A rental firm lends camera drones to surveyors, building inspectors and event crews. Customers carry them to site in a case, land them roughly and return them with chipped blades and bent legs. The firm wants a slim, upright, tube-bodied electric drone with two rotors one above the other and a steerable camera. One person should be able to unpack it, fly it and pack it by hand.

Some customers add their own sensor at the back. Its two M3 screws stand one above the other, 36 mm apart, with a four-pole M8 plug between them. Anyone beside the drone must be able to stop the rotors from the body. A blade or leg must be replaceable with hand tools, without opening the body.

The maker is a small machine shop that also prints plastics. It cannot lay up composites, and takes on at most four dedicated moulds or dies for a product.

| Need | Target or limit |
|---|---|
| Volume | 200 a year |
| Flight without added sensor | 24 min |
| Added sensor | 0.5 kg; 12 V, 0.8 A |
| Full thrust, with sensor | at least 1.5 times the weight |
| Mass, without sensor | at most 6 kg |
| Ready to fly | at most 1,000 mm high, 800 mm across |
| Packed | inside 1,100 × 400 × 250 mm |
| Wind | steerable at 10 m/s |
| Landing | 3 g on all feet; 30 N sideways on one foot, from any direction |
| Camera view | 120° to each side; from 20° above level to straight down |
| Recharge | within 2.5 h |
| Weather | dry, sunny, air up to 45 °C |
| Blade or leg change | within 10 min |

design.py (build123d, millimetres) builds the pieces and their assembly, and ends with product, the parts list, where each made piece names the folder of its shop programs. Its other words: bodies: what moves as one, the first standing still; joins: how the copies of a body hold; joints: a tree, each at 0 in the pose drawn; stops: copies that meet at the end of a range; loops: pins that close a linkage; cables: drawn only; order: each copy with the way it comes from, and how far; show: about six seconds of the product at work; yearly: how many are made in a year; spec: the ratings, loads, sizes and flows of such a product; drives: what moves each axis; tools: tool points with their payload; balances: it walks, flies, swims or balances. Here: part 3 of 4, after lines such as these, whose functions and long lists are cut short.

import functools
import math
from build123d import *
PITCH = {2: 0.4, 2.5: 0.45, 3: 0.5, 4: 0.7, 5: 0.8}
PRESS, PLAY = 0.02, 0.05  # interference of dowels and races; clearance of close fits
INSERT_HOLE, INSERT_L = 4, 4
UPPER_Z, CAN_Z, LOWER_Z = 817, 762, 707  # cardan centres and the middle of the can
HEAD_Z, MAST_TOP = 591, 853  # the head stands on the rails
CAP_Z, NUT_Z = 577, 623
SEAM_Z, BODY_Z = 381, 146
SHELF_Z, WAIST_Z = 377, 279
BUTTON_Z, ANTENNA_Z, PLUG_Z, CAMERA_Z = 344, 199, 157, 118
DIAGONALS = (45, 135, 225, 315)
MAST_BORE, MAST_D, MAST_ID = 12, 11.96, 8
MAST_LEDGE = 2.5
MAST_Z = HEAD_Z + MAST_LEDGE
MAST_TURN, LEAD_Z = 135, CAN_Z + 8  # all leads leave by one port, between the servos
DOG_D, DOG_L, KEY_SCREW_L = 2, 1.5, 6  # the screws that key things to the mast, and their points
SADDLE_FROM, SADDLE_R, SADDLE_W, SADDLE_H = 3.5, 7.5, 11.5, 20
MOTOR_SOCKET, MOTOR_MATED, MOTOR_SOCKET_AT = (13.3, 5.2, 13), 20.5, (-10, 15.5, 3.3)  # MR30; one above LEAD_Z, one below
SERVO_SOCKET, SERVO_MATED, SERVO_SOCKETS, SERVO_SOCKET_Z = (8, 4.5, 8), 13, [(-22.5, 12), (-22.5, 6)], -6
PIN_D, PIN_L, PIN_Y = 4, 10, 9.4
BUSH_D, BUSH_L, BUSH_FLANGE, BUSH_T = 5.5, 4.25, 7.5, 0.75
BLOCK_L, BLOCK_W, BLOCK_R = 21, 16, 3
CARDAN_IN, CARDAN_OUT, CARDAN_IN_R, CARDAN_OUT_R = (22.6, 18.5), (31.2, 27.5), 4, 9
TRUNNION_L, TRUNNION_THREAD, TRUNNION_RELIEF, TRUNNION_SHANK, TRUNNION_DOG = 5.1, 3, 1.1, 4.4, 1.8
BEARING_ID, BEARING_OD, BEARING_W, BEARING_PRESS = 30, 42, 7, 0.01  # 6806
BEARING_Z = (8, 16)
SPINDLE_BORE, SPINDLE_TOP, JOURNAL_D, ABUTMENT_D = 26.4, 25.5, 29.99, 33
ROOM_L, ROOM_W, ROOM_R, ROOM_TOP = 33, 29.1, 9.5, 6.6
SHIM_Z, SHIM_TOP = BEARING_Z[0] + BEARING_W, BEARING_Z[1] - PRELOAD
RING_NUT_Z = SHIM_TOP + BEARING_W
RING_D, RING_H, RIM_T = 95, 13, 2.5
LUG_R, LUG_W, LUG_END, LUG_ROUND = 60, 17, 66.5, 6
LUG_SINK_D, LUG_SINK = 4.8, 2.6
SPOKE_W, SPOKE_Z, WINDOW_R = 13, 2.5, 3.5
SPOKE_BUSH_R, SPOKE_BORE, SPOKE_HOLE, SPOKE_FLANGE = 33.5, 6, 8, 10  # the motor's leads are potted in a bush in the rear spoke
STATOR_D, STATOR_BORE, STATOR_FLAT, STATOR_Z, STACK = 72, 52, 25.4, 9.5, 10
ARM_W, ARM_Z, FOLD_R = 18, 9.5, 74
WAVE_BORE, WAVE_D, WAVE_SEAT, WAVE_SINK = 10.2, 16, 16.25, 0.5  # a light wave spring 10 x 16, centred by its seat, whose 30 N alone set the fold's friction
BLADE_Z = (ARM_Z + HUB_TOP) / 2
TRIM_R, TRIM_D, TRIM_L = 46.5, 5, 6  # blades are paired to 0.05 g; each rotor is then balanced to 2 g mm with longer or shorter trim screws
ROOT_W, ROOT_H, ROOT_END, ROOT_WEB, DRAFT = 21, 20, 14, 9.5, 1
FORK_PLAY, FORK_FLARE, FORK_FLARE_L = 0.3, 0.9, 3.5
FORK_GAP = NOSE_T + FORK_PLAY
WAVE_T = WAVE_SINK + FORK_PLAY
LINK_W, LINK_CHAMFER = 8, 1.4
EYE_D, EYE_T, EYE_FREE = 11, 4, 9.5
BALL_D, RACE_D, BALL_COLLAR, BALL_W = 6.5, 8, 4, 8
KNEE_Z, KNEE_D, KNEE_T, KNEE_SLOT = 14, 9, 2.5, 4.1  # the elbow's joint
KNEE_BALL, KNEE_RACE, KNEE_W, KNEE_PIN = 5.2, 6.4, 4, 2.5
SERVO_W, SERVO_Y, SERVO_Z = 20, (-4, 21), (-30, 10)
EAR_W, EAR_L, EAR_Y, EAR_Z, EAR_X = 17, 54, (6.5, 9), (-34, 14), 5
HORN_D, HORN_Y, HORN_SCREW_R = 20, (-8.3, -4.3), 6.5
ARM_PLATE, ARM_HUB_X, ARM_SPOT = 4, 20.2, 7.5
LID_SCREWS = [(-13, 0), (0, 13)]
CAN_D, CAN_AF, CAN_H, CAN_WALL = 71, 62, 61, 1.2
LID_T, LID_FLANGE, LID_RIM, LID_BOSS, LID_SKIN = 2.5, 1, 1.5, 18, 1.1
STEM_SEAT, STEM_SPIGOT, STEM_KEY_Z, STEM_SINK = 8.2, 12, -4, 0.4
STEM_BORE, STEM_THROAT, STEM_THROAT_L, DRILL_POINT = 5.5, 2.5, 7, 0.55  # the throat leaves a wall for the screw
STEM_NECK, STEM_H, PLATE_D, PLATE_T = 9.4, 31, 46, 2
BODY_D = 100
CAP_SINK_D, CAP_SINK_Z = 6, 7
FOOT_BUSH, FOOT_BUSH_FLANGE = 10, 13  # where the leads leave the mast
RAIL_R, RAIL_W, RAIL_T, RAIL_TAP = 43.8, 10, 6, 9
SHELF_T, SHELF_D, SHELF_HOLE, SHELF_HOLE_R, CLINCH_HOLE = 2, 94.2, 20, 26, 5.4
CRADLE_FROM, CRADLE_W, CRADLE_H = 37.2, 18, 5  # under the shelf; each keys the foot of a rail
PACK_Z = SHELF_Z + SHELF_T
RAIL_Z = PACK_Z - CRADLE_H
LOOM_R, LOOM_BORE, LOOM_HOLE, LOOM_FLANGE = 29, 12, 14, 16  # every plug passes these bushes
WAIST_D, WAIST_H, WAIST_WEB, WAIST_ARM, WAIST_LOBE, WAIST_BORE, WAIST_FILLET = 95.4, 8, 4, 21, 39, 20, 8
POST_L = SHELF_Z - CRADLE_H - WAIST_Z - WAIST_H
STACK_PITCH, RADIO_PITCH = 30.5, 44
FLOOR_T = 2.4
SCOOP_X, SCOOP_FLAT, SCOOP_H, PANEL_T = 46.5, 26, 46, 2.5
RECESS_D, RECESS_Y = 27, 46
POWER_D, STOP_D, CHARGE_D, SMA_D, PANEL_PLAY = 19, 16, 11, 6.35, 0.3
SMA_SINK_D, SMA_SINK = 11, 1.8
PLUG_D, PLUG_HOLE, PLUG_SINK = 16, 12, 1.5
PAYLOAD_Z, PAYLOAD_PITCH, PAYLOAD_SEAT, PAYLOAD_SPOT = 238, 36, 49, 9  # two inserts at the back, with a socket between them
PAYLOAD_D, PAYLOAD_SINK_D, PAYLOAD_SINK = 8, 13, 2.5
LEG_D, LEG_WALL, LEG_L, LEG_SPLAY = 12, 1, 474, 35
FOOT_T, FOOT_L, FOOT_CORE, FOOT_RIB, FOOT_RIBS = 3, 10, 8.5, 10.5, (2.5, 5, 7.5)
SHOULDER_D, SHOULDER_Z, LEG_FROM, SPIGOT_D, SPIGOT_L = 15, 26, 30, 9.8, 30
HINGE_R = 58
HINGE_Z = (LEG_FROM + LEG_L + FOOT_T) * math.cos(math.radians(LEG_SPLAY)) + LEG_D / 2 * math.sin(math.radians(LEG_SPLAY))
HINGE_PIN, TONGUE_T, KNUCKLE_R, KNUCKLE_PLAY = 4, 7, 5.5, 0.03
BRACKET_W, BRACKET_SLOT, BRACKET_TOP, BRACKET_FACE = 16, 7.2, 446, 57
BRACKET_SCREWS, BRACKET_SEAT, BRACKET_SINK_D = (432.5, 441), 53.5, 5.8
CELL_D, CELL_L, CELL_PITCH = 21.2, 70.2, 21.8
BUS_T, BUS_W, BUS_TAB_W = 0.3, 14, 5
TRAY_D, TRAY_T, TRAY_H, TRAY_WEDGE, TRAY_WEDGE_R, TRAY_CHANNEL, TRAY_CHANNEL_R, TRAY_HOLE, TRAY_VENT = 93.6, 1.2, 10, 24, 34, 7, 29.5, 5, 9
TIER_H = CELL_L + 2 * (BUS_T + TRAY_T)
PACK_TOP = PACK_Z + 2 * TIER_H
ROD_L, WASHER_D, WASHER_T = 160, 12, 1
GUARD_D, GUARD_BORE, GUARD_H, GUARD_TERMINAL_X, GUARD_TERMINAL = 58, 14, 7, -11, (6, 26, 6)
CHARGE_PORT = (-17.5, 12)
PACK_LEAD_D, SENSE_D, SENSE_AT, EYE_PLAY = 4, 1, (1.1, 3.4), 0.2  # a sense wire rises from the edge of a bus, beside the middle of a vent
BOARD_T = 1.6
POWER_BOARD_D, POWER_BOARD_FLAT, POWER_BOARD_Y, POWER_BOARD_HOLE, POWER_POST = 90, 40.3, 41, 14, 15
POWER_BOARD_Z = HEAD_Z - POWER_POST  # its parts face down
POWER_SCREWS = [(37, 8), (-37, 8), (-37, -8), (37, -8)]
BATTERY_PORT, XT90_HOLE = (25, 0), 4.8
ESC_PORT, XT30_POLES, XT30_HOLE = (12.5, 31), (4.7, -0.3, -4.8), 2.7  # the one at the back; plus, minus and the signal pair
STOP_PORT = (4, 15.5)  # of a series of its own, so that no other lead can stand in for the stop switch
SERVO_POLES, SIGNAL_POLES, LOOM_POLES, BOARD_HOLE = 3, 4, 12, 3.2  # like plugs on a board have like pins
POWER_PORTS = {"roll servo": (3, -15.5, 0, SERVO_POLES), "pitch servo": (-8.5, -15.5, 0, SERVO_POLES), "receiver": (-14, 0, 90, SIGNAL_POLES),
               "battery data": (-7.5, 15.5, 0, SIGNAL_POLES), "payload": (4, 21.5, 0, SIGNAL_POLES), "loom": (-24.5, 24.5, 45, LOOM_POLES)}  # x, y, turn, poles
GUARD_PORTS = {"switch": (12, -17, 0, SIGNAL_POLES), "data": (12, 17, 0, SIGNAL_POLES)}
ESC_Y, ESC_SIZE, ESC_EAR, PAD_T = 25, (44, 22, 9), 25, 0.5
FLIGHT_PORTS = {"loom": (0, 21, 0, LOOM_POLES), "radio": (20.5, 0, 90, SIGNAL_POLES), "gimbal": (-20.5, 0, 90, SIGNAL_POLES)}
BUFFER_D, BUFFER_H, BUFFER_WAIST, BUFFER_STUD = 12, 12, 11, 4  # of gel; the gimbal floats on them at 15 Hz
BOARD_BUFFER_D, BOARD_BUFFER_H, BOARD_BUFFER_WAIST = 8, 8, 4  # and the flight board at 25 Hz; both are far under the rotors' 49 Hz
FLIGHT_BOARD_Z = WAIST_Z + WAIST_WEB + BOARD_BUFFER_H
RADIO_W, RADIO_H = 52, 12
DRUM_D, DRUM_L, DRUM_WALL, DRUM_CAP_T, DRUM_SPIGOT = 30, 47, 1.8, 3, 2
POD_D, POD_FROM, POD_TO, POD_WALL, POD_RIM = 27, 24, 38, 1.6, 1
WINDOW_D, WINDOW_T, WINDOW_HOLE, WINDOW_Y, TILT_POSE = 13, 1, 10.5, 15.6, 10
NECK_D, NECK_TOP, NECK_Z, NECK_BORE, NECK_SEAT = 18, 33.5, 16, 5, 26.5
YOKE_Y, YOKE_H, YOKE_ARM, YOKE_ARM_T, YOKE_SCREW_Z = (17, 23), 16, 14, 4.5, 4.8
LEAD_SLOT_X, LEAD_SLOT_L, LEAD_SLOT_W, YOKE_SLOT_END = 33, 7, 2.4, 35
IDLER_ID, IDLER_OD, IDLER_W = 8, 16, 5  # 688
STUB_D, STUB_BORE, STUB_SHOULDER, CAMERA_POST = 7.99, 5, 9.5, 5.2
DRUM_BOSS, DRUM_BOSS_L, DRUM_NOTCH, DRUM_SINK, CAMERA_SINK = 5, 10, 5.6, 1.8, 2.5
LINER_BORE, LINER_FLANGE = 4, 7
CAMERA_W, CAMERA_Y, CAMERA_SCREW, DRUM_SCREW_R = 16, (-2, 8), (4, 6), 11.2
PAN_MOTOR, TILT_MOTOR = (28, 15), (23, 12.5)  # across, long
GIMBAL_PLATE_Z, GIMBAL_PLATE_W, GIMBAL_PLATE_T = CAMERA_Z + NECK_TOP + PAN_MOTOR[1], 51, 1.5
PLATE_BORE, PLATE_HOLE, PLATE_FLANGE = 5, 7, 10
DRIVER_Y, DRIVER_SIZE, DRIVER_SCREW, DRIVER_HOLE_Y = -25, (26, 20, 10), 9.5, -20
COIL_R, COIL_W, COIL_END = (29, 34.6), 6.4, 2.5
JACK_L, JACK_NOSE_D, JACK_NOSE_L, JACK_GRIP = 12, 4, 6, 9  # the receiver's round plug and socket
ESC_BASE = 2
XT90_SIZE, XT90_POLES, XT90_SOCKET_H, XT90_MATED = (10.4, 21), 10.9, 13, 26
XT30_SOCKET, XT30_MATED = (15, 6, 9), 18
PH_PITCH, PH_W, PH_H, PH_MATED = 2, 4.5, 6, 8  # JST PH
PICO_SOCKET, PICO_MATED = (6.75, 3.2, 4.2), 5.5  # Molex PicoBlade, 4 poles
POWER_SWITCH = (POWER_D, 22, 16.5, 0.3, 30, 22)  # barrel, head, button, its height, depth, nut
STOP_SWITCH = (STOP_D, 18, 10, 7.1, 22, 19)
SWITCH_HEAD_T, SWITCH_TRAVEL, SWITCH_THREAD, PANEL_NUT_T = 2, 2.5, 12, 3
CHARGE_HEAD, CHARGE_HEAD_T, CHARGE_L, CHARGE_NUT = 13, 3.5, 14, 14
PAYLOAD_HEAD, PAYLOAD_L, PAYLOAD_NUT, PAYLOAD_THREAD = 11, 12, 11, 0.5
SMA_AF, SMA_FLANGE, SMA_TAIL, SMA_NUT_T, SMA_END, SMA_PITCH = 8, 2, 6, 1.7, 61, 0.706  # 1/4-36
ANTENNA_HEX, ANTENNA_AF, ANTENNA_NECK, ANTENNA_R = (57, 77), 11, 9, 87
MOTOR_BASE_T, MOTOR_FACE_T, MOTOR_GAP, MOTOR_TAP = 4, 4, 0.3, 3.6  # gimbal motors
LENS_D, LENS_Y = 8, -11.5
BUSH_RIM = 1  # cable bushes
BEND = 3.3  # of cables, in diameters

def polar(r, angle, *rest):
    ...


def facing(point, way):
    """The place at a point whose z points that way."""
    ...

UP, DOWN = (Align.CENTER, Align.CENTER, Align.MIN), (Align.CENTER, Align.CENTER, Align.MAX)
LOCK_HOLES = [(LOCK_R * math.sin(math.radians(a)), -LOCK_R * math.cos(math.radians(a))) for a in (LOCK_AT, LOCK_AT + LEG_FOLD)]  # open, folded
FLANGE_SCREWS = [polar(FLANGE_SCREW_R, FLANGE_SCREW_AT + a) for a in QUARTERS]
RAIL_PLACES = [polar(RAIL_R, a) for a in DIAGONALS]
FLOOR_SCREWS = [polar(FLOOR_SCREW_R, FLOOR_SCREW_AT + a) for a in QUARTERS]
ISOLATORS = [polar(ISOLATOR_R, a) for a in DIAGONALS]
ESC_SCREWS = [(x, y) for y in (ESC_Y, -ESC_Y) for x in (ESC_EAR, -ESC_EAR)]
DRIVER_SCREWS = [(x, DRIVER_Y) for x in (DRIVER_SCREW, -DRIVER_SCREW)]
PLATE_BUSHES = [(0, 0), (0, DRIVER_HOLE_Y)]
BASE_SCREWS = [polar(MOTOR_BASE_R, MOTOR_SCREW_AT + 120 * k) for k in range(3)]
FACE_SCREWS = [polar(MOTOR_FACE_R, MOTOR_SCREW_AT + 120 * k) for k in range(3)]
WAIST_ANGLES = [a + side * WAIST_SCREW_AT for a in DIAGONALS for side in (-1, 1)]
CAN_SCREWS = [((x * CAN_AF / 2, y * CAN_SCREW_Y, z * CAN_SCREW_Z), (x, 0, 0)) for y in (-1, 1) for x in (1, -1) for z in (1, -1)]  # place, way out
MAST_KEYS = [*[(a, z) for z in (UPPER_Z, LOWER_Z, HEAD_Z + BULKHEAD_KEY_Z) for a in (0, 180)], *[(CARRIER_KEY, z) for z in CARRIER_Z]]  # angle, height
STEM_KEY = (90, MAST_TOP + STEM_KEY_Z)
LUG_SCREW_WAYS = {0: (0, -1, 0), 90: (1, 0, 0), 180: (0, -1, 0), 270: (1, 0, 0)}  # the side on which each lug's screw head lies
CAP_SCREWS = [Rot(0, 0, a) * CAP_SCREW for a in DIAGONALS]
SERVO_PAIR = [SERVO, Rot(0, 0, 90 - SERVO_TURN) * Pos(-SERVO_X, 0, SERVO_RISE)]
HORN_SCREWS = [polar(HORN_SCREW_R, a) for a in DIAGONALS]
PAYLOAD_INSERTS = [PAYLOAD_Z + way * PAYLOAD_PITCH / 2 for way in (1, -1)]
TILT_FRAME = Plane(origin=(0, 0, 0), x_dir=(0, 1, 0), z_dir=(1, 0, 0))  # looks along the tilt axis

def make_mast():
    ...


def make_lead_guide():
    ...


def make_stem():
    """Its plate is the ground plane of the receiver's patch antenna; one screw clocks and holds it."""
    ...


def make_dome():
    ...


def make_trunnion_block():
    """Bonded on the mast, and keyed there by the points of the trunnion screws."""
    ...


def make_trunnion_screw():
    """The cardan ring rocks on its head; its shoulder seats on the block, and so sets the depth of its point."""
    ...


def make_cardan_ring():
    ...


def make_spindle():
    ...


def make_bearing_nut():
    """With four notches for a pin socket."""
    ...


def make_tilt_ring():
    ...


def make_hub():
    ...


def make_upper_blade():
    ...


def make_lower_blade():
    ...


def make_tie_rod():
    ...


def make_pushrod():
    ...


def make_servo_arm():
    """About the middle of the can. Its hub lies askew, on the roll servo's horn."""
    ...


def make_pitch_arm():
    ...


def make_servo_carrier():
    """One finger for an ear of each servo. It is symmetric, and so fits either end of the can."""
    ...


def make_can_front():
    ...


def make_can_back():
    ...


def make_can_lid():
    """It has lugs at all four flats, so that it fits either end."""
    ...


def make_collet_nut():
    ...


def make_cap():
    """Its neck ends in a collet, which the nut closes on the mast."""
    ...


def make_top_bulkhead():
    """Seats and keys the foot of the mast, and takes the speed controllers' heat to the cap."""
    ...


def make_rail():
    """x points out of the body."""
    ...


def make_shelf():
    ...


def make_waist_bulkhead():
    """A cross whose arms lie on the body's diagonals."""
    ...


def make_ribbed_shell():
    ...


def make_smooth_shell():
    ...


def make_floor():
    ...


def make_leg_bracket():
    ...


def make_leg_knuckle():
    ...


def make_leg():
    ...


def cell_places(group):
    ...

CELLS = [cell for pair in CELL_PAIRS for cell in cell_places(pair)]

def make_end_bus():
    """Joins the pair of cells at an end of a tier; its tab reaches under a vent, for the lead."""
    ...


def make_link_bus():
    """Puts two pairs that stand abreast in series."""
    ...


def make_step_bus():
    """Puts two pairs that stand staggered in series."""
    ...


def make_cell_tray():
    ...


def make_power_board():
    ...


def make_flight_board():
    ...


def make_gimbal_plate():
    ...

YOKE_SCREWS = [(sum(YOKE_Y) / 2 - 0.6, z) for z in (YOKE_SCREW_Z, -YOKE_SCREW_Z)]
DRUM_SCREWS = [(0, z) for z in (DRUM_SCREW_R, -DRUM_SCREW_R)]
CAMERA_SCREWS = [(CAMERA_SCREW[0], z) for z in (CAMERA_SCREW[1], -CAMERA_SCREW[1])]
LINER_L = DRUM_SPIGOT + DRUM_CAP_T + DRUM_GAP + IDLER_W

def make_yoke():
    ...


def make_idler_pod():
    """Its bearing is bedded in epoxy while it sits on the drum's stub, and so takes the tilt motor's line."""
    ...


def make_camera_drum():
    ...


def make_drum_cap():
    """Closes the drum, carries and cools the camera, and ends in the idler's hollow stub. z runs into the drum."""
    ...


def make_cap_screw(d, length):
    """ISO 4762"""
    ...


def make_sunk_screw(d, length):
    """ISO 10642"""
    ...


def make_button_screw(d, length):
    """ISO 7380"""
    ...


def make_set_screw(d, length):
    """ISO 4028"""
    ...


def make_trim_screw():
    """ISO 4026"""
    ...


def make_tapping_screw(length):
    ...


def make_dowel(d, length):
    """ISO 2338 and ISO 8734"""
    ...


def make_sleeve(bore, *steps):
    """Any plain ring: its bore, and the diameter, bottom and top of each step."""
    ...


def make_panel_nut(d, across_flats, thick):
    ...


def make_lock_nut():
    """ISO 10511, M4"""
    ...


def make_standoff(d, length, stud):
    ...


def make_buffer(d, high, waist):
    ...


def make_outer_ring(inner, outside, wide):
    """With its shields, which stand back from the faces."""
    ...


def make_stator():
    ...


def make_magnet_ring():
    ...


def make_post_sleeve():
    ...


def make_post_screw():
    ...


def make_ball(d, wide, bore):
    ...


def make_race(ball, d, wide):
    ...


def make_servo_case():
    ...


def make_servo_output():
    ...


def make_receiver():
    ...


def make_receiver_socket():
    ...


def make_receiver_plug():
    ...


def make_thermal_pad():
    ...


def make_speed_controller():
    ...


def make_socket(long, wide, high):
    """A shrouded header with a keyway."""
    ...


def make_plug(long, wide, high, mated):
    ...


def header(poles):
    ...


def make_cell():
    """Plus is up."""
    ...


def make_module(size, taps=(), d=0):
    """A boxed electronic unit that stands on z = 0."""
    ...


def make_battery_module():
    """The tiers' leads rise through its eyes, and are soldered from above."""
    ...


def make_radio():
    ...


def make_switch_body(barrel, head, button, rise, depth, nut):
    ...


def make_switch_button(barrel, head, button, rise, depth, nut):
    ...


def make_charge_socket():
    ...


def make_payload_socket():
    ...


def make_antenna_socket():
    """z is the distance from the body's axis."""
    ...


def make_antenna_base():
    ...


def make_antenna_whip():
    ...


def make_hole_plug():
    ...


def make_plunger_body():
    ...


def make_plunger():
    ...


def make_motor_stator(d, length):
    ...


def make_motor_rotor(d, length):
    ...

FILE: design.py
def make_camera():
    with BuildPart() as camera:
        with Locations((0, sum(CAMERA_Y) / 2, 0)):
            Box(CAMERA_W, CAMERA_Y[1] - CAMERA_Y[0], CAMERA_W)
        with Locations(facing((0, 0, 0), (0, -1, 0))):
            Cylinder(LENS_D / 2, -LENS_Y, align=UP)
        with Locations(*[facing((-CAMERA_W / 2, y, z), (-1, 0, 0)) for y, z in CAMERA_SCREWS]):
            Hole(2 / 2, depth=MOTOR_TAP)
    return camera.part


# ---- Places

TURNED_OVER = Rot(0, 180, 0)
UNITS = [Pos(0, 0, UPPER_Z), Pos(0, 0, LOWER_Z) * TURNED_OVER]
FORK_Z = BLADE_Z + FORK_PLAY / 2  # the wave washer draws the other cheek against the nose
BLADES = [Rot(0, 0, a) * Pos(FOLD_R, 0, z) for z in (UPPER_Z + FORK_Z, LOWER_Z - FORK_Z) for a in (0, 180)]
POST_HEADS = [blade * turn for blade, turn in zip(BLADES, [Rot(0, 0, 0)] * 2 + [TURNED_OVER] * 2)]
CARDAN_WAYS = [(1, 0, 0), (-1, 0, 0), (0, 1, 0), (0, -1, 0)]
TRUNNIONS = [unit * facing(Vector(way) * BLOCK_L / 2, way) for unit in UNITS for way in CARDAN_WAYS[:2]]
CARDAN_PINS = [unit * facing(Vector(way) * PIN_Y, way) for unit in UNITS for way in CARDAN_WAYS[2:]]
CARDAN_BUSHES = [unit * facing(Vector(way) * (CARDAN_IN[0] if way[0] else ROOM_W) / 2, -Vector(way)) for unit in UNITS for way in CARDAN_WAYS]
CAN, HEAD, GUIDE = Pos(0, 0, CAN_Z), Pos(0, 0, HEAD_Z), Pos(0, 0, LEAD_Z)
CYCLIC = [CAN, CAN * Rot(0, 0, -90)]  # the roll linkage, and the pitch linkage
SERVOS = [CAN * servo for servo in SERVO_PAIR]
KNEES = [side * facing((LUG_R, 0, KNEE_Z), (0, -1, 0)) for side in CYCLIC]
LUGS = [UNITS[k] * facing(polar(LUG_R, a, 0), LUG_SCREW_WAYS[a]) for k, a in ((0, 0), (0, 270), (0, 180), (0, 90), (1, 0), (1, 90))]
LIDS = [CAN * Pos(0, 0, CAN_H / 2), CAN * Plane(origin=(0, 0, -CAN_H / 2), x_dir=(0, -1, 0), z_dir=(0, 0, -1)).location]
KEY_SCREWS = [facing(polar(MAST_BORE / 2 + KEY_SCREW_L - DOG_L, a, z), polar(1, a, 0)) for a, z in MAST_KEYS[-4:]]  # two in the bulkhead, two in the carriers
STEM_SCREW = facing(polar(MAST_D / 2 - STEM_SINK, *STEM_KEY), polar(1, STEM_KEY[0], 0))
STEM_JACK = Pos(0, 0, MAST_TOP - STEM_THROAT_L - JACK_L)

MOTOR_PORTS = [GUIDE * Pos(*MOTOR_SOCKET_AT[:2], way * MOTOR_SOCKET_AT[2]) * Rot(-90, 0, 0) for way in (1, -1)]
SERVO_PORTS = [GUIDE * Pos(x, y, SERVO_SOCKET_Z) * TURNED_OVER for x, y in SERVO_SOCKETS]
ESCS = [HEAD * Pos(0, y, 0) for y in (ESC_Y, -ESC_Y)]
GUARD_TOP = PACK_TOP + GUARD_H
POWER_FACE, FLIGHT_FACE = POWER_BOARD_Z - BOARD_T, FLIGHT_BOARD_Z + BOARD_T
BATTERY_HEADER = Pos(*BATTERY_PORT, POWER_FACE) * Rot(0, 0, 90) * Rot(180, 0, 0)
SUPPLY_PORTS = [*[Pos(ESC_PORT[0], way * ESC_PORT[1], POWER_FACE) * Rot(180, 0, 0) for way in (1, -1)], Pos(*CHARGE_PORT, GUARD_TOP) * Rot(0, 0, 90)]
PORTS = [(Pos(x, y, z) * Rot(0, 0, a) * Rot(over, 0, 0), n) for ports, z, over in ((POWER_PORTS, POWER_FACE, 180), (FLIGHT_PORTS, FLIGHT_FACE, 0), (GUARD_PORTS, GUARD_TOP, 0)) for x, y, a, n in ports.values()]
SERVO_HEADERS, SMALL_PORTS, LOOM_PORTS = ([place for place, n in PORTS if n == poles] for poles in (SERVO_POLES, SIGNAL_POLES, LOOM_POLES))
STOP_HEADER = Pos(*STOP_PORT, POWER_FACE) * Rot(180, 0, 0)
STACK_PLACES = [polar(STACK_PITCH / math.sqrt(2), a) for a in DIAGONALS]
LEGS = [Rot(0, 0, a) * Pos(HINGE_R, 0, HINGE_Z) * Rot(0, -LEG_SPLAY, 0) for a in DIAGONALS]
PLUNGERS = [leg * facing((LOCK_HOLES[0][0], BRACKET_W / 2, LOCK_HOLES[0][1]), (0, 1, 0)) for leg in LEGS]
TIERS = [Pos(0, 0, PACK_Z + (k + 0.5) * TIER_H) * Rot(0, 0, 180 * k) for k in range(2)]  # about their middles
CELL_PLACES = [tier * Pos(x, y, 0) * Rot(0, 180 * (k // 2 % 2), 0) * Pos(0, 0, -CELL_L / 2) for tier in TIERS for k, (x, y) in enumerate(CELLS)]
TIER_ENDS = [tier * turn for tier in TIERS for turn in (Rot(0, 0, 0), TURNED_OVER)]
BUSES = {  # of a tier: place in half pitches, over (1) or under (-1) the cells, turned over or not, and the pairs that it joins
    "End bus": [((-3, 0), 1, 0, [0]), ((-1, 2), 1, 0, [5])],
    "Step bus": [((0, 0), -1, 0, [0, 1]), ((0, 0), -1, 180, [2, 3]), ((4, 2), 1, 0, [3, 4])],
    "Link bus": [((0, -2), 1, 0, [1, 2]), ((0, 2), -1, 0, [4, 5])],
}
BUS_PLACES = {name: [tier * Pos(*cell_places([at])[0], end * (CELL_L + BUS_T) / 2) * Rot(0, over, 0) * Pos(0, 0, -BUS_T / 2) for tier in TIERS for at, end, over, _ in buses] for name, buses in BUSES.items()}
PAYLOAD_AT = facing((0, BODY_D / 2 - PAYLOAD_SINK, PAYLOAD_Z), (0, 1, 0))
POWER_AT, STOP_AT, CHARGE_AT = facing((0, -RECESS_Y, BUTTON_Z), (0, -1, 0)), facing((SCOOP_X, 0, BUTTON_Z), (1, 0, 0)), facing((-SCOOP_X, 0, BUTTON_Z), (-1, 0, 0))
BEHIND_PANEL = Pos(0, 0, -PANEL_T - PANEL_NUT_T)
ANTENNAS = [Rot(0, 0, a) * Pos(0, 0, ANTENNA_Z) for a in (0, 180)]
YOKE = Pos(0, 0, CAMERA_Z)
DRUM = YOKE * Rot(-TILT_POSE, 0, 0)
PAN = Pos(0, 0, GIMBAL_PLATE_Z) * TURNED_OVER
TILT = TILT_FRAME.offset(DRUM_L / 2 + TILT_MOTOR[1]).location * TURNED_OVER
IDLER = YOKE * TILT_FRAME.offset(-POD_FROM - IDLER_W).location
PLATE_TOP = GIMBAL_PLATE_Z + GIMBAL_PLATE_T


def copies_at(piece, places):
    return [place * piece for place in places]


def upright(points, z):
    return [Pos(x, y, z) for x, y in points]


def inverted(points, z):
    return [facing((x, y, z), (0, 0, -1)) for x, y in points]


# ---- Words for the product's description

BRIGHT, BLACK, GREY = "aluminium", "#1c1d1e anodised aluminium", "#45494a anodised aluminium"
ALLOY, HARD_ALLOY = "aluminium 6061-T6", "aluminium 7075-T6"


def made(name, material, finish, **more):
    return {name: {"folder": name.lower().replace(" ", "_"), "material": material, "finish": finish, **more}}


def standard(name, size, finish=None):
    return {name: {"bought": size, **({"finish": finish} if finish else {})}}


def unit(sold_as, *parts):
    """Each part: name, material, finish, grams, and any threads."""
    return {name: {"bought": sold_as, "material": material, "finish": finish, "grams": grams, **({"threads": threads} if threads else {})} for name, material, finish, grams, *threads in parts}


def male(d, start, end, pitch=None, at=(0, 0)):
    return {"male": True, "d": d, "pitch": pitch or PITCH[d], "from": [*at, start], "to": [*at, end]}


def female(*sizes, **place):
    return {**male(*sizes, **place), "male": False}


def tapped(d, start, way, depth):
    return {"male": False, "d": d, "pitch": PITCH[d], "from": list(start), "to": list(Vector(start) + Vector(way) * depth)}


def of(name, *numbers):
    return [f"{name}-{n}" for n in numbers or (1,)]


def run(name, count, k=0):
    """The k-th run of so many copies."""
    return of(name, *range(k * count + 1, (k + 1) * count + 1))


def point(place, *local):
    return list((place * Pos(*local or (0, 0, 0))).position)


def axis(place, way=(0, 0, 1)):
    return list((place * Pos(*way)).position - place.position)


def put(copies, way=None, travel=None, **more):
    return {"put": [copies] if isinstance(copies, str) else copies, **({"from": list(way), "travel": travel} if way else {}), **more}


def group(name, steps, way=None, travel=None, **more):
    return [{"group": name, "steps": steps}, put("@" + name, way, travel, **more)]


def hinge(name, on, moves, place, way, **more):
    return {"name": name, "type": "hinge", "on": on, "moves": moves, "at": point(place), "axis": axis(place, way), **more}


def lead(d, colour, corners, bodies=()):
    """A cable along straight runs, bent round each corner. bodies names what carries its first corners; the frame carries the rest."""
    spots = [Vector(*corner) for corner in corners]
    ways = [(b - a).normalized() for a, b in zip(spots, spots[1:])]
    through = []
    for k, spot in enumerate(spots):
        arrives, leaves = ways[max(k - 1, 0)], ways[min(k, len(ways) - 1)]
        reach = BEND * d * math.tan(math.radians(arrives.get_angle(leaves)) / 2)
        ends = [(spot - arrives * reach, arrives), (spot + leaves * reach, leaves)] if reach > 1e-3 else [(spot, leaves)]
        through += [[bodies[k] if k < len(bodies) else "frame", list(at), list(way)] for at, way in ends]
    return {"d": d, "finish": f"{colour} plastic", "through": through}


def bundle(d, colour, corners, offsets, bodies=()):
    """Leads side by side along one way. The offsets are taken along x and square to it in the first run, and are carried round each corner."""
    spots = [Vector(*corner) for corner in corners]
    ways = [(b - a).normalized() for a, b in zip(spots, spots[1:])]
    cables = []
    for u, v in offsets:
        own = [spots[0] + Vector(u, 0, 0) + ways[0].cross(Vector(v, 0, 0))]
        for spot, way, following in zip(spots[1:], ways, [*ways[1:], ways[-1]]):
            own.append(own[-1] + way * (spot - own[-1]).dot(way + following) / way.dot(way + following))
        cables.append(lead(d, colour, own, bodies))
    return cables


ABOVE, BELOW, RIGHT, LEFT, FRONT, BACK = (0, 0, 1), (0, 0, -1), (1, 0, 0), (-1, 0, 0), (0, -1, 0), (0, 1, 0)
ROTORS, STICKS, ARMS = ("upper", "lower"), ("roll", "pitch"), ("Servo arm-1", "Pitch arm-1")
SERVO_TRAVEL, SHOW_TRAVEL, FOLD_TRAVEL = 15, 14, 92.5


def rotor_steps(k):
    """A rotor unit, built on the bench."""
    out, back, n = axis(UNITS[k]), axis(UNITS[k], BELOW), k + 1
    pins, bushes, ways = run("Cardan pin", 2, k), run("Cardan bush", 4, k), [axis(UNITS[k], way) for way in CARDAN_WAYS]
    bearings = [of("Rotor bearing inner ring", m) + of("Rotor bearing outer ring", m) for m in (2 * k + 1, 2 * k + 2)]
    cardan = [put(f"Cardan ring-{n}"), put(bushes[0], ways[1], 6), put(bushes[1], ways[0], 6)]
    hub = [put(f"Hub-{n}"), put(f"Rotor motor magnet ring-{n}", back, 20), put(bearings[0], back, 12), put(f"Shim-{n}", out, 15), put(bearings[1], out, 12), put(run("Trim screw", 2, k), out, 14)]
    return [put(f"Spindle-{n}"), put(bushes[2], ways[3], 6), put(bushes[3], ways[2], 6), *group(f"{ROTORS[k]} cardan", cardan, back, 15), put(pins[0], ways[2], 15), put(pins[1], ways[3], 15),
            put(f"Tilt ring-{n}", out, 35), put(run("Flange screw", 4, k), back, 10), put(f"Ring cable bush-{n}", back, 14), put(f"Rotor motor stator-{n}", out, 20),
            *group(f"{ROTORS[k]} hub", hub, out, 22), put(f"Bearing nut-{n}", out, 6)]


def rotor_on_mast(k):
    """Both come down the mast, the lower rotor before its block and the upper one after it."""
    travel = MAST_TOP - (UPPER_Z, LOWER_Z)[k] + 30
    block, rotor = [put(f"Trunnion block-{k + 1}", ABOVE, travel)], group(f"{ROTORS[k]} rotor", rotor_steps(k), ABOVE, travel)
    return [*(rotor + block if k else block + rotor), *[put(screw, axis(UNITS[k], way), 65) for screw, way in zip(run("Trunnion screw", 2, k), CARDAN_WAYS)]]


def servo_steps(k):
    front = axis(SERVOS[k], FRONT)
    arm = [put(ARMS[k]), put(of("Knee bearing race", k + 1) + of("Knee bearing ball", k + 1), axis(KNEES[k]), 8)]
    steps = [put(of("Servo case", k + 1) + of("Servo output", k + 1)), *group(f"{STICKS[k]} arm", arm, front, 12), put(run("Horn screw", 4, k), front, 10)]
    return [*group(f"{STICKS[k]} servo", steps, axis(SERVOS[k], (RIGHT, LEFT)[k]), 30), put(run("Servo screw", 4, k), front, 10)]


def can_steps(half, way, k):
    return [put(half, way, 70), put(run("Can screw", 2, 2 * k), RIGHT, 8), put(run("Can screw", 2, 2 * k + 1), LEFT, 8)]


def link_steps(link, lugs, way):
    bearings = [put(of("Link bearing race", n) + of("Link bearing ball", n), axis(LUGS[n - 1]), 10) for n in lugs]
    return [*group(link, [put(link), *bearings], way, 20), *[put(f"Link screw-{n}", axis(LUGS[n - 1]), 20) for n in lugs]]


def leg_steps(k):
    n, leg = k + 1, LEGS[k]
    steps = [put(f"Leg knuckle-{n}"), put(f"Leg-{n}", axis(leg, BELOW), 35), put(f"Foot-{n}", axis(leg, BELOW), 12), put(f"Leg bracket-{n}", axis(leg), 35), put(f"Leg pin-{n}", axis(leg, FRONT), 20),
             put(of("Index plunger body", n) + of("Index plunger pin", n), axis(leg, BACK), 12)]
    return [*group(f"leg {n}", steps, polar(1, DIAGONALS[k], 0), 15), put(run("Bracket screw", 2, k), polar(1, DIAGONALS[k], 0), 25)]


def tier_buses(k):
    """Each bus of a tier: its name, its end of the cells, and the pairs that it joins."""
    return [(copy, end, pairs) for name, buses in BUSES.items() for copy, (_, end, _, pairs) in zip(run(name, len(buses), k), buses)]


def tier_steps(k):
    block = [*[put(cell, ABOVE, 75) for cell in run("Cell", 12, k)], *[put([bus for bus, end, _ in tier_buses(k) if end == way], (0, 0, way), 5) for way in (-1, 1)]]
    return [put(f"Cell tray-{2 * k + 1}", ABOVE, 5), *group(f"tier {k + 1}", block, ABOVE, 15), put(f"Cell tray-{2 * k + 2}", ABOVE, 15)]


def cell_welds(k):
    return [[bus, cell, "weld"] for bus, _, pairs in tier_buses(k) for pair in pairs for cell in run("Cell", 2, 6 * k + pair)]


def ports_of(half, ports):
    """The plugs or the sockets of these connectors."""
    return [copy for kind, numbers in ports.items() for copy in of(f"{kind} {half}", *numbers)]


# The harness
BOARD_PORTS = {"Power board-1": {"Battery": [1], "Supply": [1, 2], "Servo lead": [1, 2], "Stop lead": [1], "Signal": [1, 2, 3], "Loom": [1]},
               "Flight board-1": {"Signal": [4, 5], "Loom": [2]}, "Battery protection-1": {"Supply": [3], "Signal": [6, 7]}}
HEAD_PORTS = {"Motor": [1, 2], "Servo": [1, 2], "Receiver": [1]}
PHASE_D, MOTOR_LEAD_D, RECEIVER_LEAD_D, SERVO_LEAD_D, COAX_D, SWITCH_LEAD_D, LOOM_D, GIMBAL_LEAD_D = 1.75, 2.4, 1.2, 1.8, 1.8, 2.4, 5, 1.2
ROW_PITCH, LAY = 1.9, 0.1  # the mast's leads lie in three rows, the servos' and the receiver's between the motors'
BOW_Z, BOW_Y = 14, 50  # a motor's leads hang in a free bow behind the can
PLUG_TIP, FLIGHT_TIP, GUARD_TIP = POWER_FACE - PH_MATED, FLIGHT_FACE + PH_MATED, GUARD_TOP + PH_MATED
ESC_LEAD_Z, ESC_LEAD_Y, ESC_LEAD_X, ESC_TERMINAL_X = HEAD_Z - 7, 44, 2, 9
CHANNEL_R, CHANNEL_LAY, INNER_LAY_R, LOOM_LAY_R, TURN = 33, 2.8, 30.8, 32.3, 8  # TURN: the room that a thin lead's bend takes


def in_mast(along, across, z):
    """A place in the mast's bore, measured toward its port and across it."""
    return tuple(Vector(along, across, z).rotate(Axis.Z, MAST_TURN))


def motor_leads(k):
    """From the windings through the ring's bush, and in a bow to the plug."""
    centre, way, (x, y, z) = (UPPER_Z, LOWER_Z)[k], (1, -1)[k], point(MOTOR_PORTS[k], 0, 0, MOTOR_MATED)
    corners = [(0, SPOKE_BUSH_R, centre + way * (STATOR_Z - COIL_END)), (0, SPOKE_BUSH_R, centre - way * BOW_Z), (0, BOW_Y, centre - way * BOW_Z), (x, BOW_Y, z), (x, y, z)]
    return bundle(MOTOR_LEAD_D, "black", corners, [polar((MOTOR_LEAD_D + LAY) / math.sqrt(3), a) for a in (90, 210, 330)], [f"{ROTORS[k]} ring"] * 2)


def phase_leads(k):
    """From a motor's socket through the guide, and down the mast to its speed controller. They do not move."""
    way, (x, y, z) = (1, -1)[k], point(MOTOR_PORTS[k])
    corners = [(x, y, z), (x, -x, z), in_mast(-way * ROW_PITCH, 0, LEAD_Z + way * ROW_PITCH), in_mast(-way * ROW_PITCH, 0, ESC_LEAD_Z),
               (way * ESC_TERMINAL_X, -way * ESC_TERMINAL_X, ESC_LEAD_Z), (way * ESC_TERMINAL_X, way * (ESC_SIZE[1] / 2 - ESC_Y), ESC_LEAD_Z)]
    return bundle(PHASE_D, "black", corners, [(n * (PHASE_D + LAY), 0) for n in (-1, 0, 1)])


def to_port(start, port, z, tip):
    """The end of a lead that crosses at that height and turns into its plug."""
    return [(*start[:2], z), (*port[:2], z), (*port[:2], tip)]


def servo_leads(k):
    """The servo's own lead to its plug, and the lead from that socket down the mast."""
    way, socket = (-1, 1)[k], SERVO_SOCKETS[k]
    across, outlet = way * (SERVO_LEAD_D + LAY) / 2, point(SERVOS[k], way * SERVO_W / 2, SERVO_Y[1] - 2.5, SERVO_Z[0] + 3)
    own = [outlet, (*socket, outlet[2]), point(SERVO_PORTS[k], 0, 0, SERVO_MATED)]
    down = [point(SERVO_PORTS[k]), (*socket, LEAD_Z), in_mast(SADDLE_R + 2, across, LEAD_Z), in_mast(0, across, LEAD_Z), *to_port(in_mast(0, across, 0), POWER_PORTS[f"{STICKS[k]} servo"], PLUG_TIP - TURN - 3 * (1 - k), PLUG_TIP)]
    return [lead(SERVO_LEAD_D, "orange", corners) for corners in (own, down)]


def receiver_leads():
    """The receiver's own lead to its socket, and the lead from that plug down the mast."""
    top, across = STEM_JACK.position.Z - JACK_GRIP, (MAST_ID - RECEIVER_LEAD_D - LAY) / 2
    own = [(0, 0, MAST_TOP + STEM_H + PLATE_T), point(STEM_JACK, 0, 0, JACK_L)]
    down = [(0, 0, top), (0, 0, top - 5), in_mast(0, across, top - 15), *to_port(in_mast(0, across, 0), POWER_PORTS["receiver"], PLUG_TIP - 5, PLUG_TIP)]
    return [lead(RECEIVER_LEAD_D, "grey", corners) for corners in (own, down)]


def controller_lead(way, x, colour):
    """From a speed controller round the power board's edge to its plug."""
    tip, edge = POWER_FACE - XT30_MATED, (ESC_LEAD_X + x, way * ESC_LEAD_Y)
    return lead(SWITCH_LEAD_D, colour, [(edge[0], way * (ESC_Y + ESC_SIZE[1] / 2), ESC_LEAD_Z), (*edge, ESC_LEAD_Z), *to_port(edge, (ESC_PORT[0] + x, way * ESC_PORT[1]), tip - TURN, tip)])


def tier_lead(k, d, at, end, way):
    """From a bus up a vent, into an eye of the battery's module."""
    x, y, z = point(TIERS[k], *at, end * (CELL_L + BUS_T) / 2)
    rest = [(x, y, GUARD_TOP)] if k or d != SENSE_D else [(*way[0], PACK_Z + TIER_H + TRAY_T), (*way[1], PACK_TOP - TRAY_H), (*way[1], GUARD_TOP)]
    return lead(d, "yellow" if d == SENSE_D else "black" if at[1] > 1 else "red", [(x, y, z), *rest])


def channel_lead(colour, start, angle, side, port, tip, room=TURN):
    """From a panel part through a shelf bush and up a channel of the pack: two side by side, and a third (side 0) further in."""
    foot = polar(CHANNEL_R, angle + side * CHANNEL_LAY, SHELF_Z - 2 * TURN) if side else polar(INNER_LAY_R, angle, SHELF_Z - TURN)
    return lead(SWITCH_LEAD_D, colour, [*start, foot, *to_port(foot, port, tip + (-room if tip >= PLUG_TIP else room), tip)])


def gimbal_lead(way, lay, end):
    """From the tilt motor (way 1) or the camera (way -1), behind the yoke, and up through its neck and the pan motor; two lie side by side."""
    off = lay * (GIMBAL_LEAD_D / 2 + 0.1)
    x, side, behind, over = way * (LEAD_SLOT_X + off), way * (GIMBAL_LEAD_D / 2 + 0.1), YOKE_Y[1] + 2.5 + off, CAMERA_Z + NECK_Z + YOKE_ARM_T + 1.6 + off
    start = [(x, TILT_MOTOR[0] / 2, CAMERA_Z)] if way > 0 else [(-CAMERA_W / 2, -off, CAMERA_Z), (x, -off, CAMERA_Z)]
    corners = [*start, (x, behind, CAMERA_Z), (side, behind, CAMERA_Z), (side, behind, over), (side, off, over)]
    rest = [(side, off, WAIST_Z - RADIO_H)] if end == "radio" else [(side, off, PLATE_TOP + 9 + off), (side, DRIVER_HOLE_Y - off, PLATE_TOP + 9 + off), (side, DRIVER_HOLE_Y - off, GIMBAL_PLATE_Z)]
    return lead(GIMBAL_LEAD_D, "black", corners + rest, ["yoke" if way > 0 else "drum"] + ["yoke"] * (len(corners) - 1))


if __name__ == "__main__":
    tapping_screw, sunk_screw, key_screw, short_screw = make_tapping_screw(9.5), make_sunk_screw(2.5, 8), make_set_screw(3, KEY_SCREW_L), make_cap_screw(2.5, 6)
    assembly = Compound(children=[
        Pos(0, 0, MAST_Z) * Rot(0, 0, MAST_TURN) * make_mast(),  # Mast-1
        Pos(0, 0, MAST_TOP) * make_stem(),  # Stem-1
        STEM_SCREW * make_sunk_screw(2, 4),  # Stem screw-1
        STEM_JACK * make_receiver_socket(),  # Receiver socket-1
        STEM_JACK * make_receiver_plug(),  # Receiver plug-1
        Pos(0, 0, MAST_TOP + STEM_H + PLATE_T) * make_receiver(),  # Satellite receiver-1
        Pos(0, 0, MAST_TOP + STEM_H) * make_dome(),  # Dome-1
        *copies_at(make_trunnion_block(), UNITS),  # Trunnion block
        *copies_at(make_trunnion_screw(), TRUNNIONS),  # Trunnion screw
        *copies_at(make_cardan_ring(), UNITS),  # Cardan ring
        *copies_at(make_dowel(PIN_D, PIN_L), CARDAN_PINS),  # Cardan pin
        *copies_at(make_sleeve(PIN_D + PLAY, (BUSH_FLANGE, 0, BUSH_T), (BUSH_D, -BUSH_L, 0)), CARDAN_BUSHES),  # Cardan bush
        *copies_at(make_spindle(), UNITS),  # Spindle
        *copies_at(make_tilt_ring(), UNITS),  # Tilt ring
        *copies_at(sunk_screw, [unit * place for unit in UNITS for place in inverted(FLANGE_SCREWS, -RING_H / 2)]),  # Flange screw
        *copies_at(make_sleeve(SPOKE_BORE, (SPOKE_FLANGE, 0, BUSH_RIM), (SPOKE_HOLE, SPOKE_Z - RING_H / 2, 0)), [unit * facing((0, SPOKE_BUSH_R, SPOKE_Z), BELOW) for unit in UNITS]),  # Ring cable bush
        *copies_at(make_stator(), UNITS),  # Rotor motor stator
        *copies_at(make_magnet_ring(), UNITS),  # Rotor motor magnet ring
        *copies_at(make_sleeve(BEARING_ID, (ABUTMENT_D, 0, BEARING_W)), [unit * Pos(0, 0, z) for unit in UNITS for z in (BEARING_Z[0], SHIM_TOP)]),  # Rotor bearing inner ring
        *copies_at(make_outer_ring(ABUTMENT_D, BEARING_OD, BEARING_W), [unit * Pos(0, 0, z) for unit in UNITS for z in BEARING_Z]),  # Rotor bearing outer ring
        *copies_at(make_sleeve(BEARING_ID + PLAY, (ABUTMENT_D, SHIM_Z, SHIM_TOP)), UNITS),  # Shim
        *copies_at(make_bearing_nut(), [unit * Pos(0, 0, RING_NUT_Z) for unit in UNITS]),  # Bearing nut
        *copies_at(make_hub(), UNITS),  # Hub
        *copies_at(make_trim_screw(), [unit * Pos(x, 0, BLADE_Z + TRIM_L / 2) for unit in UNITS for x in (TRIM_R, -TRIM_R)]),  # Trim screw
        *copies_at(make_sleeve(WAVE_BORE, (WAVE_D, 0, WAVE_T)), [place * Pos(0, 0, FORK_GAP / 2 - FORK_PLAY - WAVE_SINK) for place in POST_HEADS]),  # Wave washer
        *copies_at(make_upper_blade(), BLADES[:2]),  # Upper blade
        *copies_at(make_lower_blade(), BLADES[2:]),  # Lower blade
        *copies_at(make_post_sleeve(), [place * Pos(0, 0, ROOT_H / 2) for place in POST_HEADS]),  # Blade bolt sleeve
        *copies_at(make_post_screw(), [place * TURNED_OVER * Pos(0, 0, ROOT_H / 2) for place in POST_HEADS]),  # Blade bolt screw
        *copies_at(make_servo_carrier(), [lid * Pos(0, 0, -LID_T) for lid in LIDS]),  # Servo carrier
        *copies_at(key_screw, KEY_SCREWS[2:]),  # Carrier set screw
        GUIDE * make_lead_guide(),  # Lead guide-1
        *copies_at(make_socket(*MOTOR_SOCKET), MOTOR_PORTS),  # Motor socket
        *copies_at(make_plug(*MOTOR_SOCKET, MOTOR_MATED), MOTOR_PORTS),  # Motor plug
        *copies_at(make_socket(*SERVO_SOCKET), SERVO_PORTS),  # Servo socket
        *copies_at(make_plug(*SERVO_SOCKET, SERVO_MATED), SERVO_PORTS),  # Servo plug
        *copies_at(make_servo_case(), SERVOS),  # Servo case
        *copies_at(make_servo_output(), SERVOS),  # Servo output
        *copies_at(make_cap_screw(3, 8), [servo * facing((x, EAR_Y[0], z), FRONT) for servo in SERVOS for z in EAR_Z for x in (EAR_X, -EAR_X)]),  # Servo screw
        CYCLIC[0] * make_servo_arm(),  # Servo arm-1
        CYCLIC[1] * make_pitch_arm(),  # Pitch arm-1
        *copies_at(sunk_screw, [servo * facing((x, HORN_Y[0] - ARM_PLATE, z), FRONT) for servo in SERVOS for x, z in HORN_SCREWS]),  # Horn screw
        *copies_at(make_race(KNEE_BALL, KNEE_RACE, KNEE_T), KNEES),  # Knee bearing race
        *copies_at(make_ball(KNEE_BALL, KNEE_W, KNEE_PIN), KNEES),  # Knee bearing ball
        *copies_at(make_dowel(KNEE_PIN, LINK_W), [knee * Pos(0, 0, -LINK_W / 2) for knee in KNEES]),  # Knee pin
        *copies_at(make_pushrod(), [side * Pos(LUG_R, 0, KNEE_Z) for side in CYCLIC]),  # Pushrod
        *copies_at(make_tie_rod(), [side * Pos(-LUG_R, 0, 0) for side in CYCLIC]),  # Tie rod
        *copies_at(make_race(BALL_D, RACE_D, EYE_T), LUGS),  # Link bearing race
        *copies_at(make_ball(BALL_D, BALL_W, 2.5), LUGS),  # Link bearing ball
        *copies_at(make_cap_screw(2.5, 14), [lug * Pos(0, 0, LUG_W / 2 - LUG_SINK) for lug in LUGS]),  # Link screw
        CAN * make_can_front(),  # Can front-1
        CAN * make_can_back(),  # Can back-1
        *copies_at(make_sunk_screw(2, 5), [CAN * facing(*screw) for screw in CAN_SCREWS]),  # Can screw
        *copies_at(make_can_lid(), LIDS),  # Can lid
        *copies_at(sunk_screw, [lid * place for lid in LIDS for place in upright(LID_SCREWS, 0)]),  # Lid screw
        Pos(0, 0, NUT_Z) * make_collet_nut(),  # Collet nut-1
        Pos(0, 0, CAP_Z) * make_cap(),  # Cap-1
        *copies_at(make_cap_screw(3, 14), [HEAD * screw * Pos(0, 0, CAP_SINK_Z) for screw in CAP_SCREWS]),  # Cap screw
        HEAD * make_top_bulkhead(),  # Top bulkhead-1
        HEAD * TURNED_OVER * make_sleeve(MAST_ID, (FOOT_BUSH_FLANGE, 0, BUSH_RIM), (FOOT_BUSH, -MAST_LEDGE, 0)),  # Mast cable bush-1
        *copies_at(key_screw, KEY_SCREWS[:2]),  # Mast set screw
        *copies_at(make_thermal_pad(), ESCS),  # Thermal pad
        *copies_at(make_speed_controller(), [place * Pos(0, 0, -PAD_T) for place in ESCS]),  # Speed controller
        *copies_at(short_screw, inverted(ESC_SCREWS, HEAD_Z - PAD_T - ESC_BASE)),  # Controller screw
        *copies_at(make_standoff(3, POWER_POST, 4), inverted(POWER_SCREWS, HEAD_Z)),  # Board standoff
        Pos(0, 0, POWER_BOARD_Z) * Rot(180, 0, 0) * make_power_board(),  # Power board-1
        *copies_at(make_button_screw(3, 6), inverted(POWER_SCREWS, POWER_FACE)),  # Power board screw
        BATTERY_HEADER * make_socket(*XT90_SIZE[::-1], XT90_SOCKET_H),  # Battery socket-1
        BATTERY_HEADER * make_plug(*XT90_SIZE[::-1], XT90_SOCKET_H, XT90_MATED),  # Battery plug-1
        *copies_at(make_socket(*XT30_SOCKET), SUPPLY_PORTS),  # Supply socket
        *copies_at(make_plug(*XT30_SOCKET, XT30_MATED), SUPPLY_PORTS),  # Supply plug
        *copies_at(make_socket(*header(SERVO_POLES)), SERVO_HEADERS),  # Servo lead socket
        *copies_at(make_plug(*header(SERVO_POLES), PH_MATED), SERVO_HEADERS),  # Servo lead plug
        STOP_HEADER * make_socket(*PICO_SOCKET),  # Stop lead socket-1
        STOP_HEADER * make_plug(*PICO_SOCKET, PICO_MATED),  # Stop lead plug-1
        *copies_at(make_socket(*header(SIGNAL_POLES)), SMALL_PORTS),  # Signal socket
        *copies_at(make_plug(*header(SIGNAL_POLES), PH_MATED), SMALL_PORTS),  # Signal plug
        *copies_at(make_socket(*header(LOOM_POLES)), LOOM_PORTS),  # Loom socket
        *copies_at(make_plug(*header(LOOM_POLES), PH_MATED), LOOM_PORTS),  # Loom plug

        *copies_at(make_rail(), [Rot(0, 0, a) * Pos(RAIL_R, 0, RAIL_Z) for a in DIAGONALS]),  # Rail
        Pos(0, 0, SHELF_Z) * make_shelf(),  # Shelf-1
        *copies_at(make_sleeve(LOOM_BORE, (LOOM_FLANGE, 0, BUSH_RIM), (LOOM_HOLE, -SHELF_T, 0)), inverted([polar(LOOM_R, a) for a in DIAGONALS], SHELF_Z)),  # Shelf cable bush
        Pos(0, 0, SHELF_Z) * TURNED_OVER * make_sleeve(4, (7.9, 0, 2), (CLINCH_HOLE, -0.9, 0)),  # Clinch nut-1
        *copies_at(make_standoff(3, POST_L, 8), inverted(RAIL_PLACES, SHELF_Z - CRADLE_H)),  # Frame post
        *copies_at(make_cap_screw(3, 14), inverted(RAIL_PLACES, WAIST_Z)),  # Post screw
        Pos(0, 0, WAIST_Z) * Rot(0, 0, 45) * make_waist_bulkhead(),  # Waist bulkhead-1
        *copies_at(sunk_screw, [facing(polar(BODY_D / 2 - 0.1, a, WAIST_Z + WAIST_H / 2), polar(1, a, 0)) for a in WAIST_ANGLES]),  # Waist screw
        Pos(0, 0, SEAM_Z) * make_ribbed_shell(),  # Ribbed shell-1
        Pos(0, 0, BODY_Z) * make_smooth_shell(),  # Smooth shell-1
        Pos(0, 0, BODY_Z) * make_floor(),  # Floor-1
        *copies_at(make_sleeve(3, (INSERT_HOLE, -INSERT_L, 0)), [*inverted(FLOOR_SCREWS, BODY_Z + FLOOR_T), *upright(ISOLATORS, GIMBAL_PLATE_Z - BUFFER_H), *[facing((0, PAYLOAD_SEAT, z), BACK) for z in PAYLOAD_INSERTS]]),  # Insert
        *copies_at(make_sunk_screw(3, 6), inverted(FLOOR_SCREWS, BODY_Z)),  # Floor screw
        *copies_at(make_leg_bracket(), LEGS),  # Leg bracket
        *copies_at(make_cap_screw(3, 14), [facing(polar(BRACKET_SEAT, a, z), polar(1, a, 0)) for a in DIAGONALS for z in BRACKET_SCREWS]),  # Bracket screw
        *copies_at(make_dowel(HINGE_PIN, BRACKET_W), [leg * facing((0, -BRACKET_W / 2, 0), (0, 1, 0)) for leg in LEGS]),  # Leg pin
        *copies_at(make_leg_knuckle(), LEGS),  # Leg knuckle
        *copies_at(make_leg(), [leg * Pos(0, 0, -LEG_FROM) for leg in LEGS]),  # Leg
        *copies_at(make_sleeve(0, (LEG_D, -FOOT_T, 0), (FOOT_CORE, 0, FOOT_L), *[(FOOT_RIB, z, z + 1) for z in FOOT_RIBS]), [leg * Pos(0, 0, -LEG_FROM - LEG_L) for leg in LEGS]),  # Foot
        *copies_at(make_plunger_body(), PLUNGERS),  # Index plunger body
        *copies_at(make_plunger(), PLUNGERS),  # Index plunger pin
        *copies_at(make_cell(), CELL_PLACES),  # Cell
        *copies_at(make_end_bus(), BUS_PLACES["End bus"]),  # End bus
        *copies_at(make_step_bus(), BUS_PLACES["Step bus"]),  # Step bus
        *copies_at(make_link_bus(), BUS_PLACES["Link bus"]),  # Link bus
        *copies_at(make_cell_tray(), [end * Pos(0, 0, -TIER_H / 2) for end in TIER_ENDS]),  # Cell tray
        Pos(0, 0, PACK_TOP) * make_battery_module(),  # Battery protection-1
        Pos(0, 0, SHELF_Z - 3 + ROD_L) * make_sleeve(0, (4, -ROD_L, 0)),  # Battery rod-1
        Pos(0, 0, PACK_TOP) * make_sleeve(4.3, (WASHER_D, 0, WASHER_T)),  # Battery washer-1
        Pos(0, 0, PACK_TOP + WASHER_T) * make_lock_nut(),  # Battery nut-1
        *copies_at(make_buffer(BOARD_BUFFER_D, BOARD_BUFFER_H, BOARD_BUFFER_WAIST), upright(STACK_PLACES, FLIGHT_BOARD_Z - BOARD_BUFFER_H)),  # Board buffer
        *copies_at(make_buffer(BUFFER_D, BUFFER_H, BUFFER_WAIST), upright(ISOLATORS, GIMBAL_PLATE_Z - BUFFER_H)),  # Rubber buffer
        *copies_at(make_button_screw(3, 5), [*upright(STACK_PLACES, FLIGHT_FACE), *upright(ISOLATORS, PLATE_TOP)]),  # Buffer screw
        Pos(0, 0, FLIGHT_BOARD_Z) * make_flight_board(),  # Flight board-1
        Pos(0, 0, WAIST_Z - RADIO_H) * make_radio(),  # Radio-1
        *copies_at(short_screw, inverted([polar(RADIO_PITCH / math.sqrt(2), a) for a in DIAGONALS], WAIST_Z - 2)),  # Radio screw
        POWER_AT * make_switch_body(*POWER_SWITCH),  # Power switch body-1
        POWER_AT * make_switch_button(*POWER_SWITCH),  # Power switch button-1
        POWER_AT * BEHIND_PANEL * make_panel_nut(POWER_D, POWER_SWITCH[-1], PANEL_NUT_T),  # Power switch nut-1
        STOP_AT * make_switch_body(*STOP_SWITCH),  # Stop switch body-1
        STOP_AT * make_switch_button(*STOP_SWITCH),  # Stop switch button-1
        STOP_AT * BEHIND_PANEL * make_panel_nut(STOP_D, STOP_SWITCH[-1], PANEL_NUT_T),  # Stop switch nut-1
        CHARGE_AT * make_charge_socket(),  # Charge socket-1
        CHARGE_AT * BEHIND_PANEL * make_panel_nut(CHARGE_D, CHARGE_NUT, PANEL_NUT_T),  # Charge socket nut-1
        PAYLOAD_AT * make_payload_socket(),  # Payload socket-1
        PAYLOAD_AT * BEHIND_PANEL * make_panel_nut(PAYLOAD_D, PAYLOAD_NUT, PANEL_NUT_T),  # Payload socket nut-1
        *copies_at(make_antenna_socket(), [side * TILT_FRAME.location for side in ANTENNAS]),  # Antenna socket
        *copies_at(make_panel_nut(SMA_D, SMA_AF, SMA_NUT_T), [side * TILT_FRAME.offset(BODY_D / 2 - SMA_SINK).location for side in ANTENNAS]),  # Antenna socket nut
        *copies_at(make_antenna_base(), [side * TILT_FRAME.location for side in ANTENNAS]),  # Antenna base
        *copies_at(make_antenna_whip(), [side * Pos(ANTENNA_R, 0, 0) for side in ANTENNAS]),  # Antenna whip
        facing((0, PLUG_SINK - BODY_D / 2, PLUG_Z), (0, -1, 0)) * make_hole_plug(),  # Service plug-1
        Pos(0, 0, GIMBAL_PLATE_Z) * make_gimbal_plate(),  # Gimbal plate-1
        *copies_at(make_sleeve(PLATE_BORE, (PLATE_FLANGE, 0, BUSH_RIM), (PLATE_HOLE, -GIMBAL_PLATE_T, 0)), upright(PLATE_BUSHES, PLATE_TOP)),  # Gimbal cable bush
        Pos(0, DRIVER_Y, GIMBAL_PLATE_Z - DRIVER_SIZE[2]) * make_module(DRIVER_SIZE, [(x, 0) for x, _ in DRIVER_SCREWS], 2.5),  # Gimbal driver-1
        PAN * make_motor_stator(*PAN_MOTOR),  # Pan motor stator-1
        PAN * make_motor_rotor(*PAN_MOTOR),  # Pan motor rotor-1
        *copies_at(make_button_screw(2.5, 4), upright([*BASE_SCREWS, *DRIVER_SCREWS], PLATE_TOP)),  # Plate screw
        YOKE * make_yoke(),  # Yoke-1
        *copies_at(make_cap_screw(2, 10), inverted(FACE_SCREWS, CAMERA_Z + NECK_SEAT)),  # Neck screw
        YOKE * TILT * make_motor_stator(*TILT_MOTOR),  # Tilt motor stator-1
        DRUM * TILT * make_motor_rotor(*TILT_MOTOR),  # Tilt motor rotor-1
        *copies_at(make_sunk_screw(2.5, 5), [YOKE * TILT_FRAME.location * place for place in upright(BASE_SCREWS, POD_TO)]),  # Tilt motor screw
        DRUM * make_camera_drum(),  # Camera drum-1
        *copies_at(make_cap_screw(2, 5), [DRUM * TILT_FRAME.location * place for place in inverted(FACE_SCREWS, DRUM_L / 2 - 2)]),  # Drum screw
        DRUM * facing((0, -WINDOW_Y, 0), (0, -1, 0)) * make_sleeve(0, (WINDOW_D, -WINDOW_T, 0)),  # Window-1
        DRUM * TILT_FRAME.offset(-DRUM_L / 2).location * make_drum_cap(),  # Drum cap-1
        DRUM * TILT_FRAME.offset(DRUM_CAP_T + DRUM_SPIGOT - DRUM_L / 2).location * make_sleeve(LINER_BORE, (LINER_FLANGE, 0, BUSH_RIM), (STUB_BORE - PLAY, -LINER_L, 0)),  # Stub cable bush-1
        DRUM * make_camera(),  # Camera-1
        *copies_at(make_cap_screw(2, 16), [DRUM * TILT_FRAME.location * place for place in inverted(CAMERA_SCREWS, CAMERA_SINK - DRUM_L / 2)]),  # Camera screw
        *copies_at(tapping_screw, [DRUM * TILT_FRAME.location * place for place in inverted(DRUM_SCREWS, DRUM_SINK - DRUM_L / 2)]),  # Drum cap screw
        YOKE * make_idler_pod(),  # Idler pod-1
        IDLER * make_sleeve(IDLER_ID, (10.6, 0, IDLER_W)),  # Idler bearing inner ring-1
        IDLER * make_outer_ring(10.6, IDLER_OD, IDLER_W),  # Idler bearing outer ring-1
        *copies_at(tapping_screw, [YOKE * TILT_FRAME.location * place for place in inverted(YOKE_SCREWS, -POD_FROM - 3)]),  # Idler pod screw
    ])

product = {
    "name": "Coaxial-rotor cylindrical UAV",
    "yearly": 200,
    "balances": True,
    "pieces": {
        **made("Mast", "alloy steel 42CrMo4", "nickel"),
        **made("Lead guide", "ASA", "dark grey plastic"),
        **made("Stem", HARD_ALLOY, BLACK),
        **made("Dome", "ASA", "#45494a plastic"),
        **made("Trunnion block", HARD_ALLOY, BRIGHT, threads=[tapped(TRUNNION_THREAD, (way * BLOCK_L / 2, 0, 0), (-way, 0, 0), (BLOCK_L - MAST_BORE) / 2) for way in (1, -1)]),
        **made("Trunnion screw", "stainless steel 303", "stainless steel", threads=[male(TRUNNION_THREAD, -TRUNNION_RELIEF, -TRUNNION_SHANK)]),
        **made("Cardan ring", HARD_ALLOY, BRIGHT),
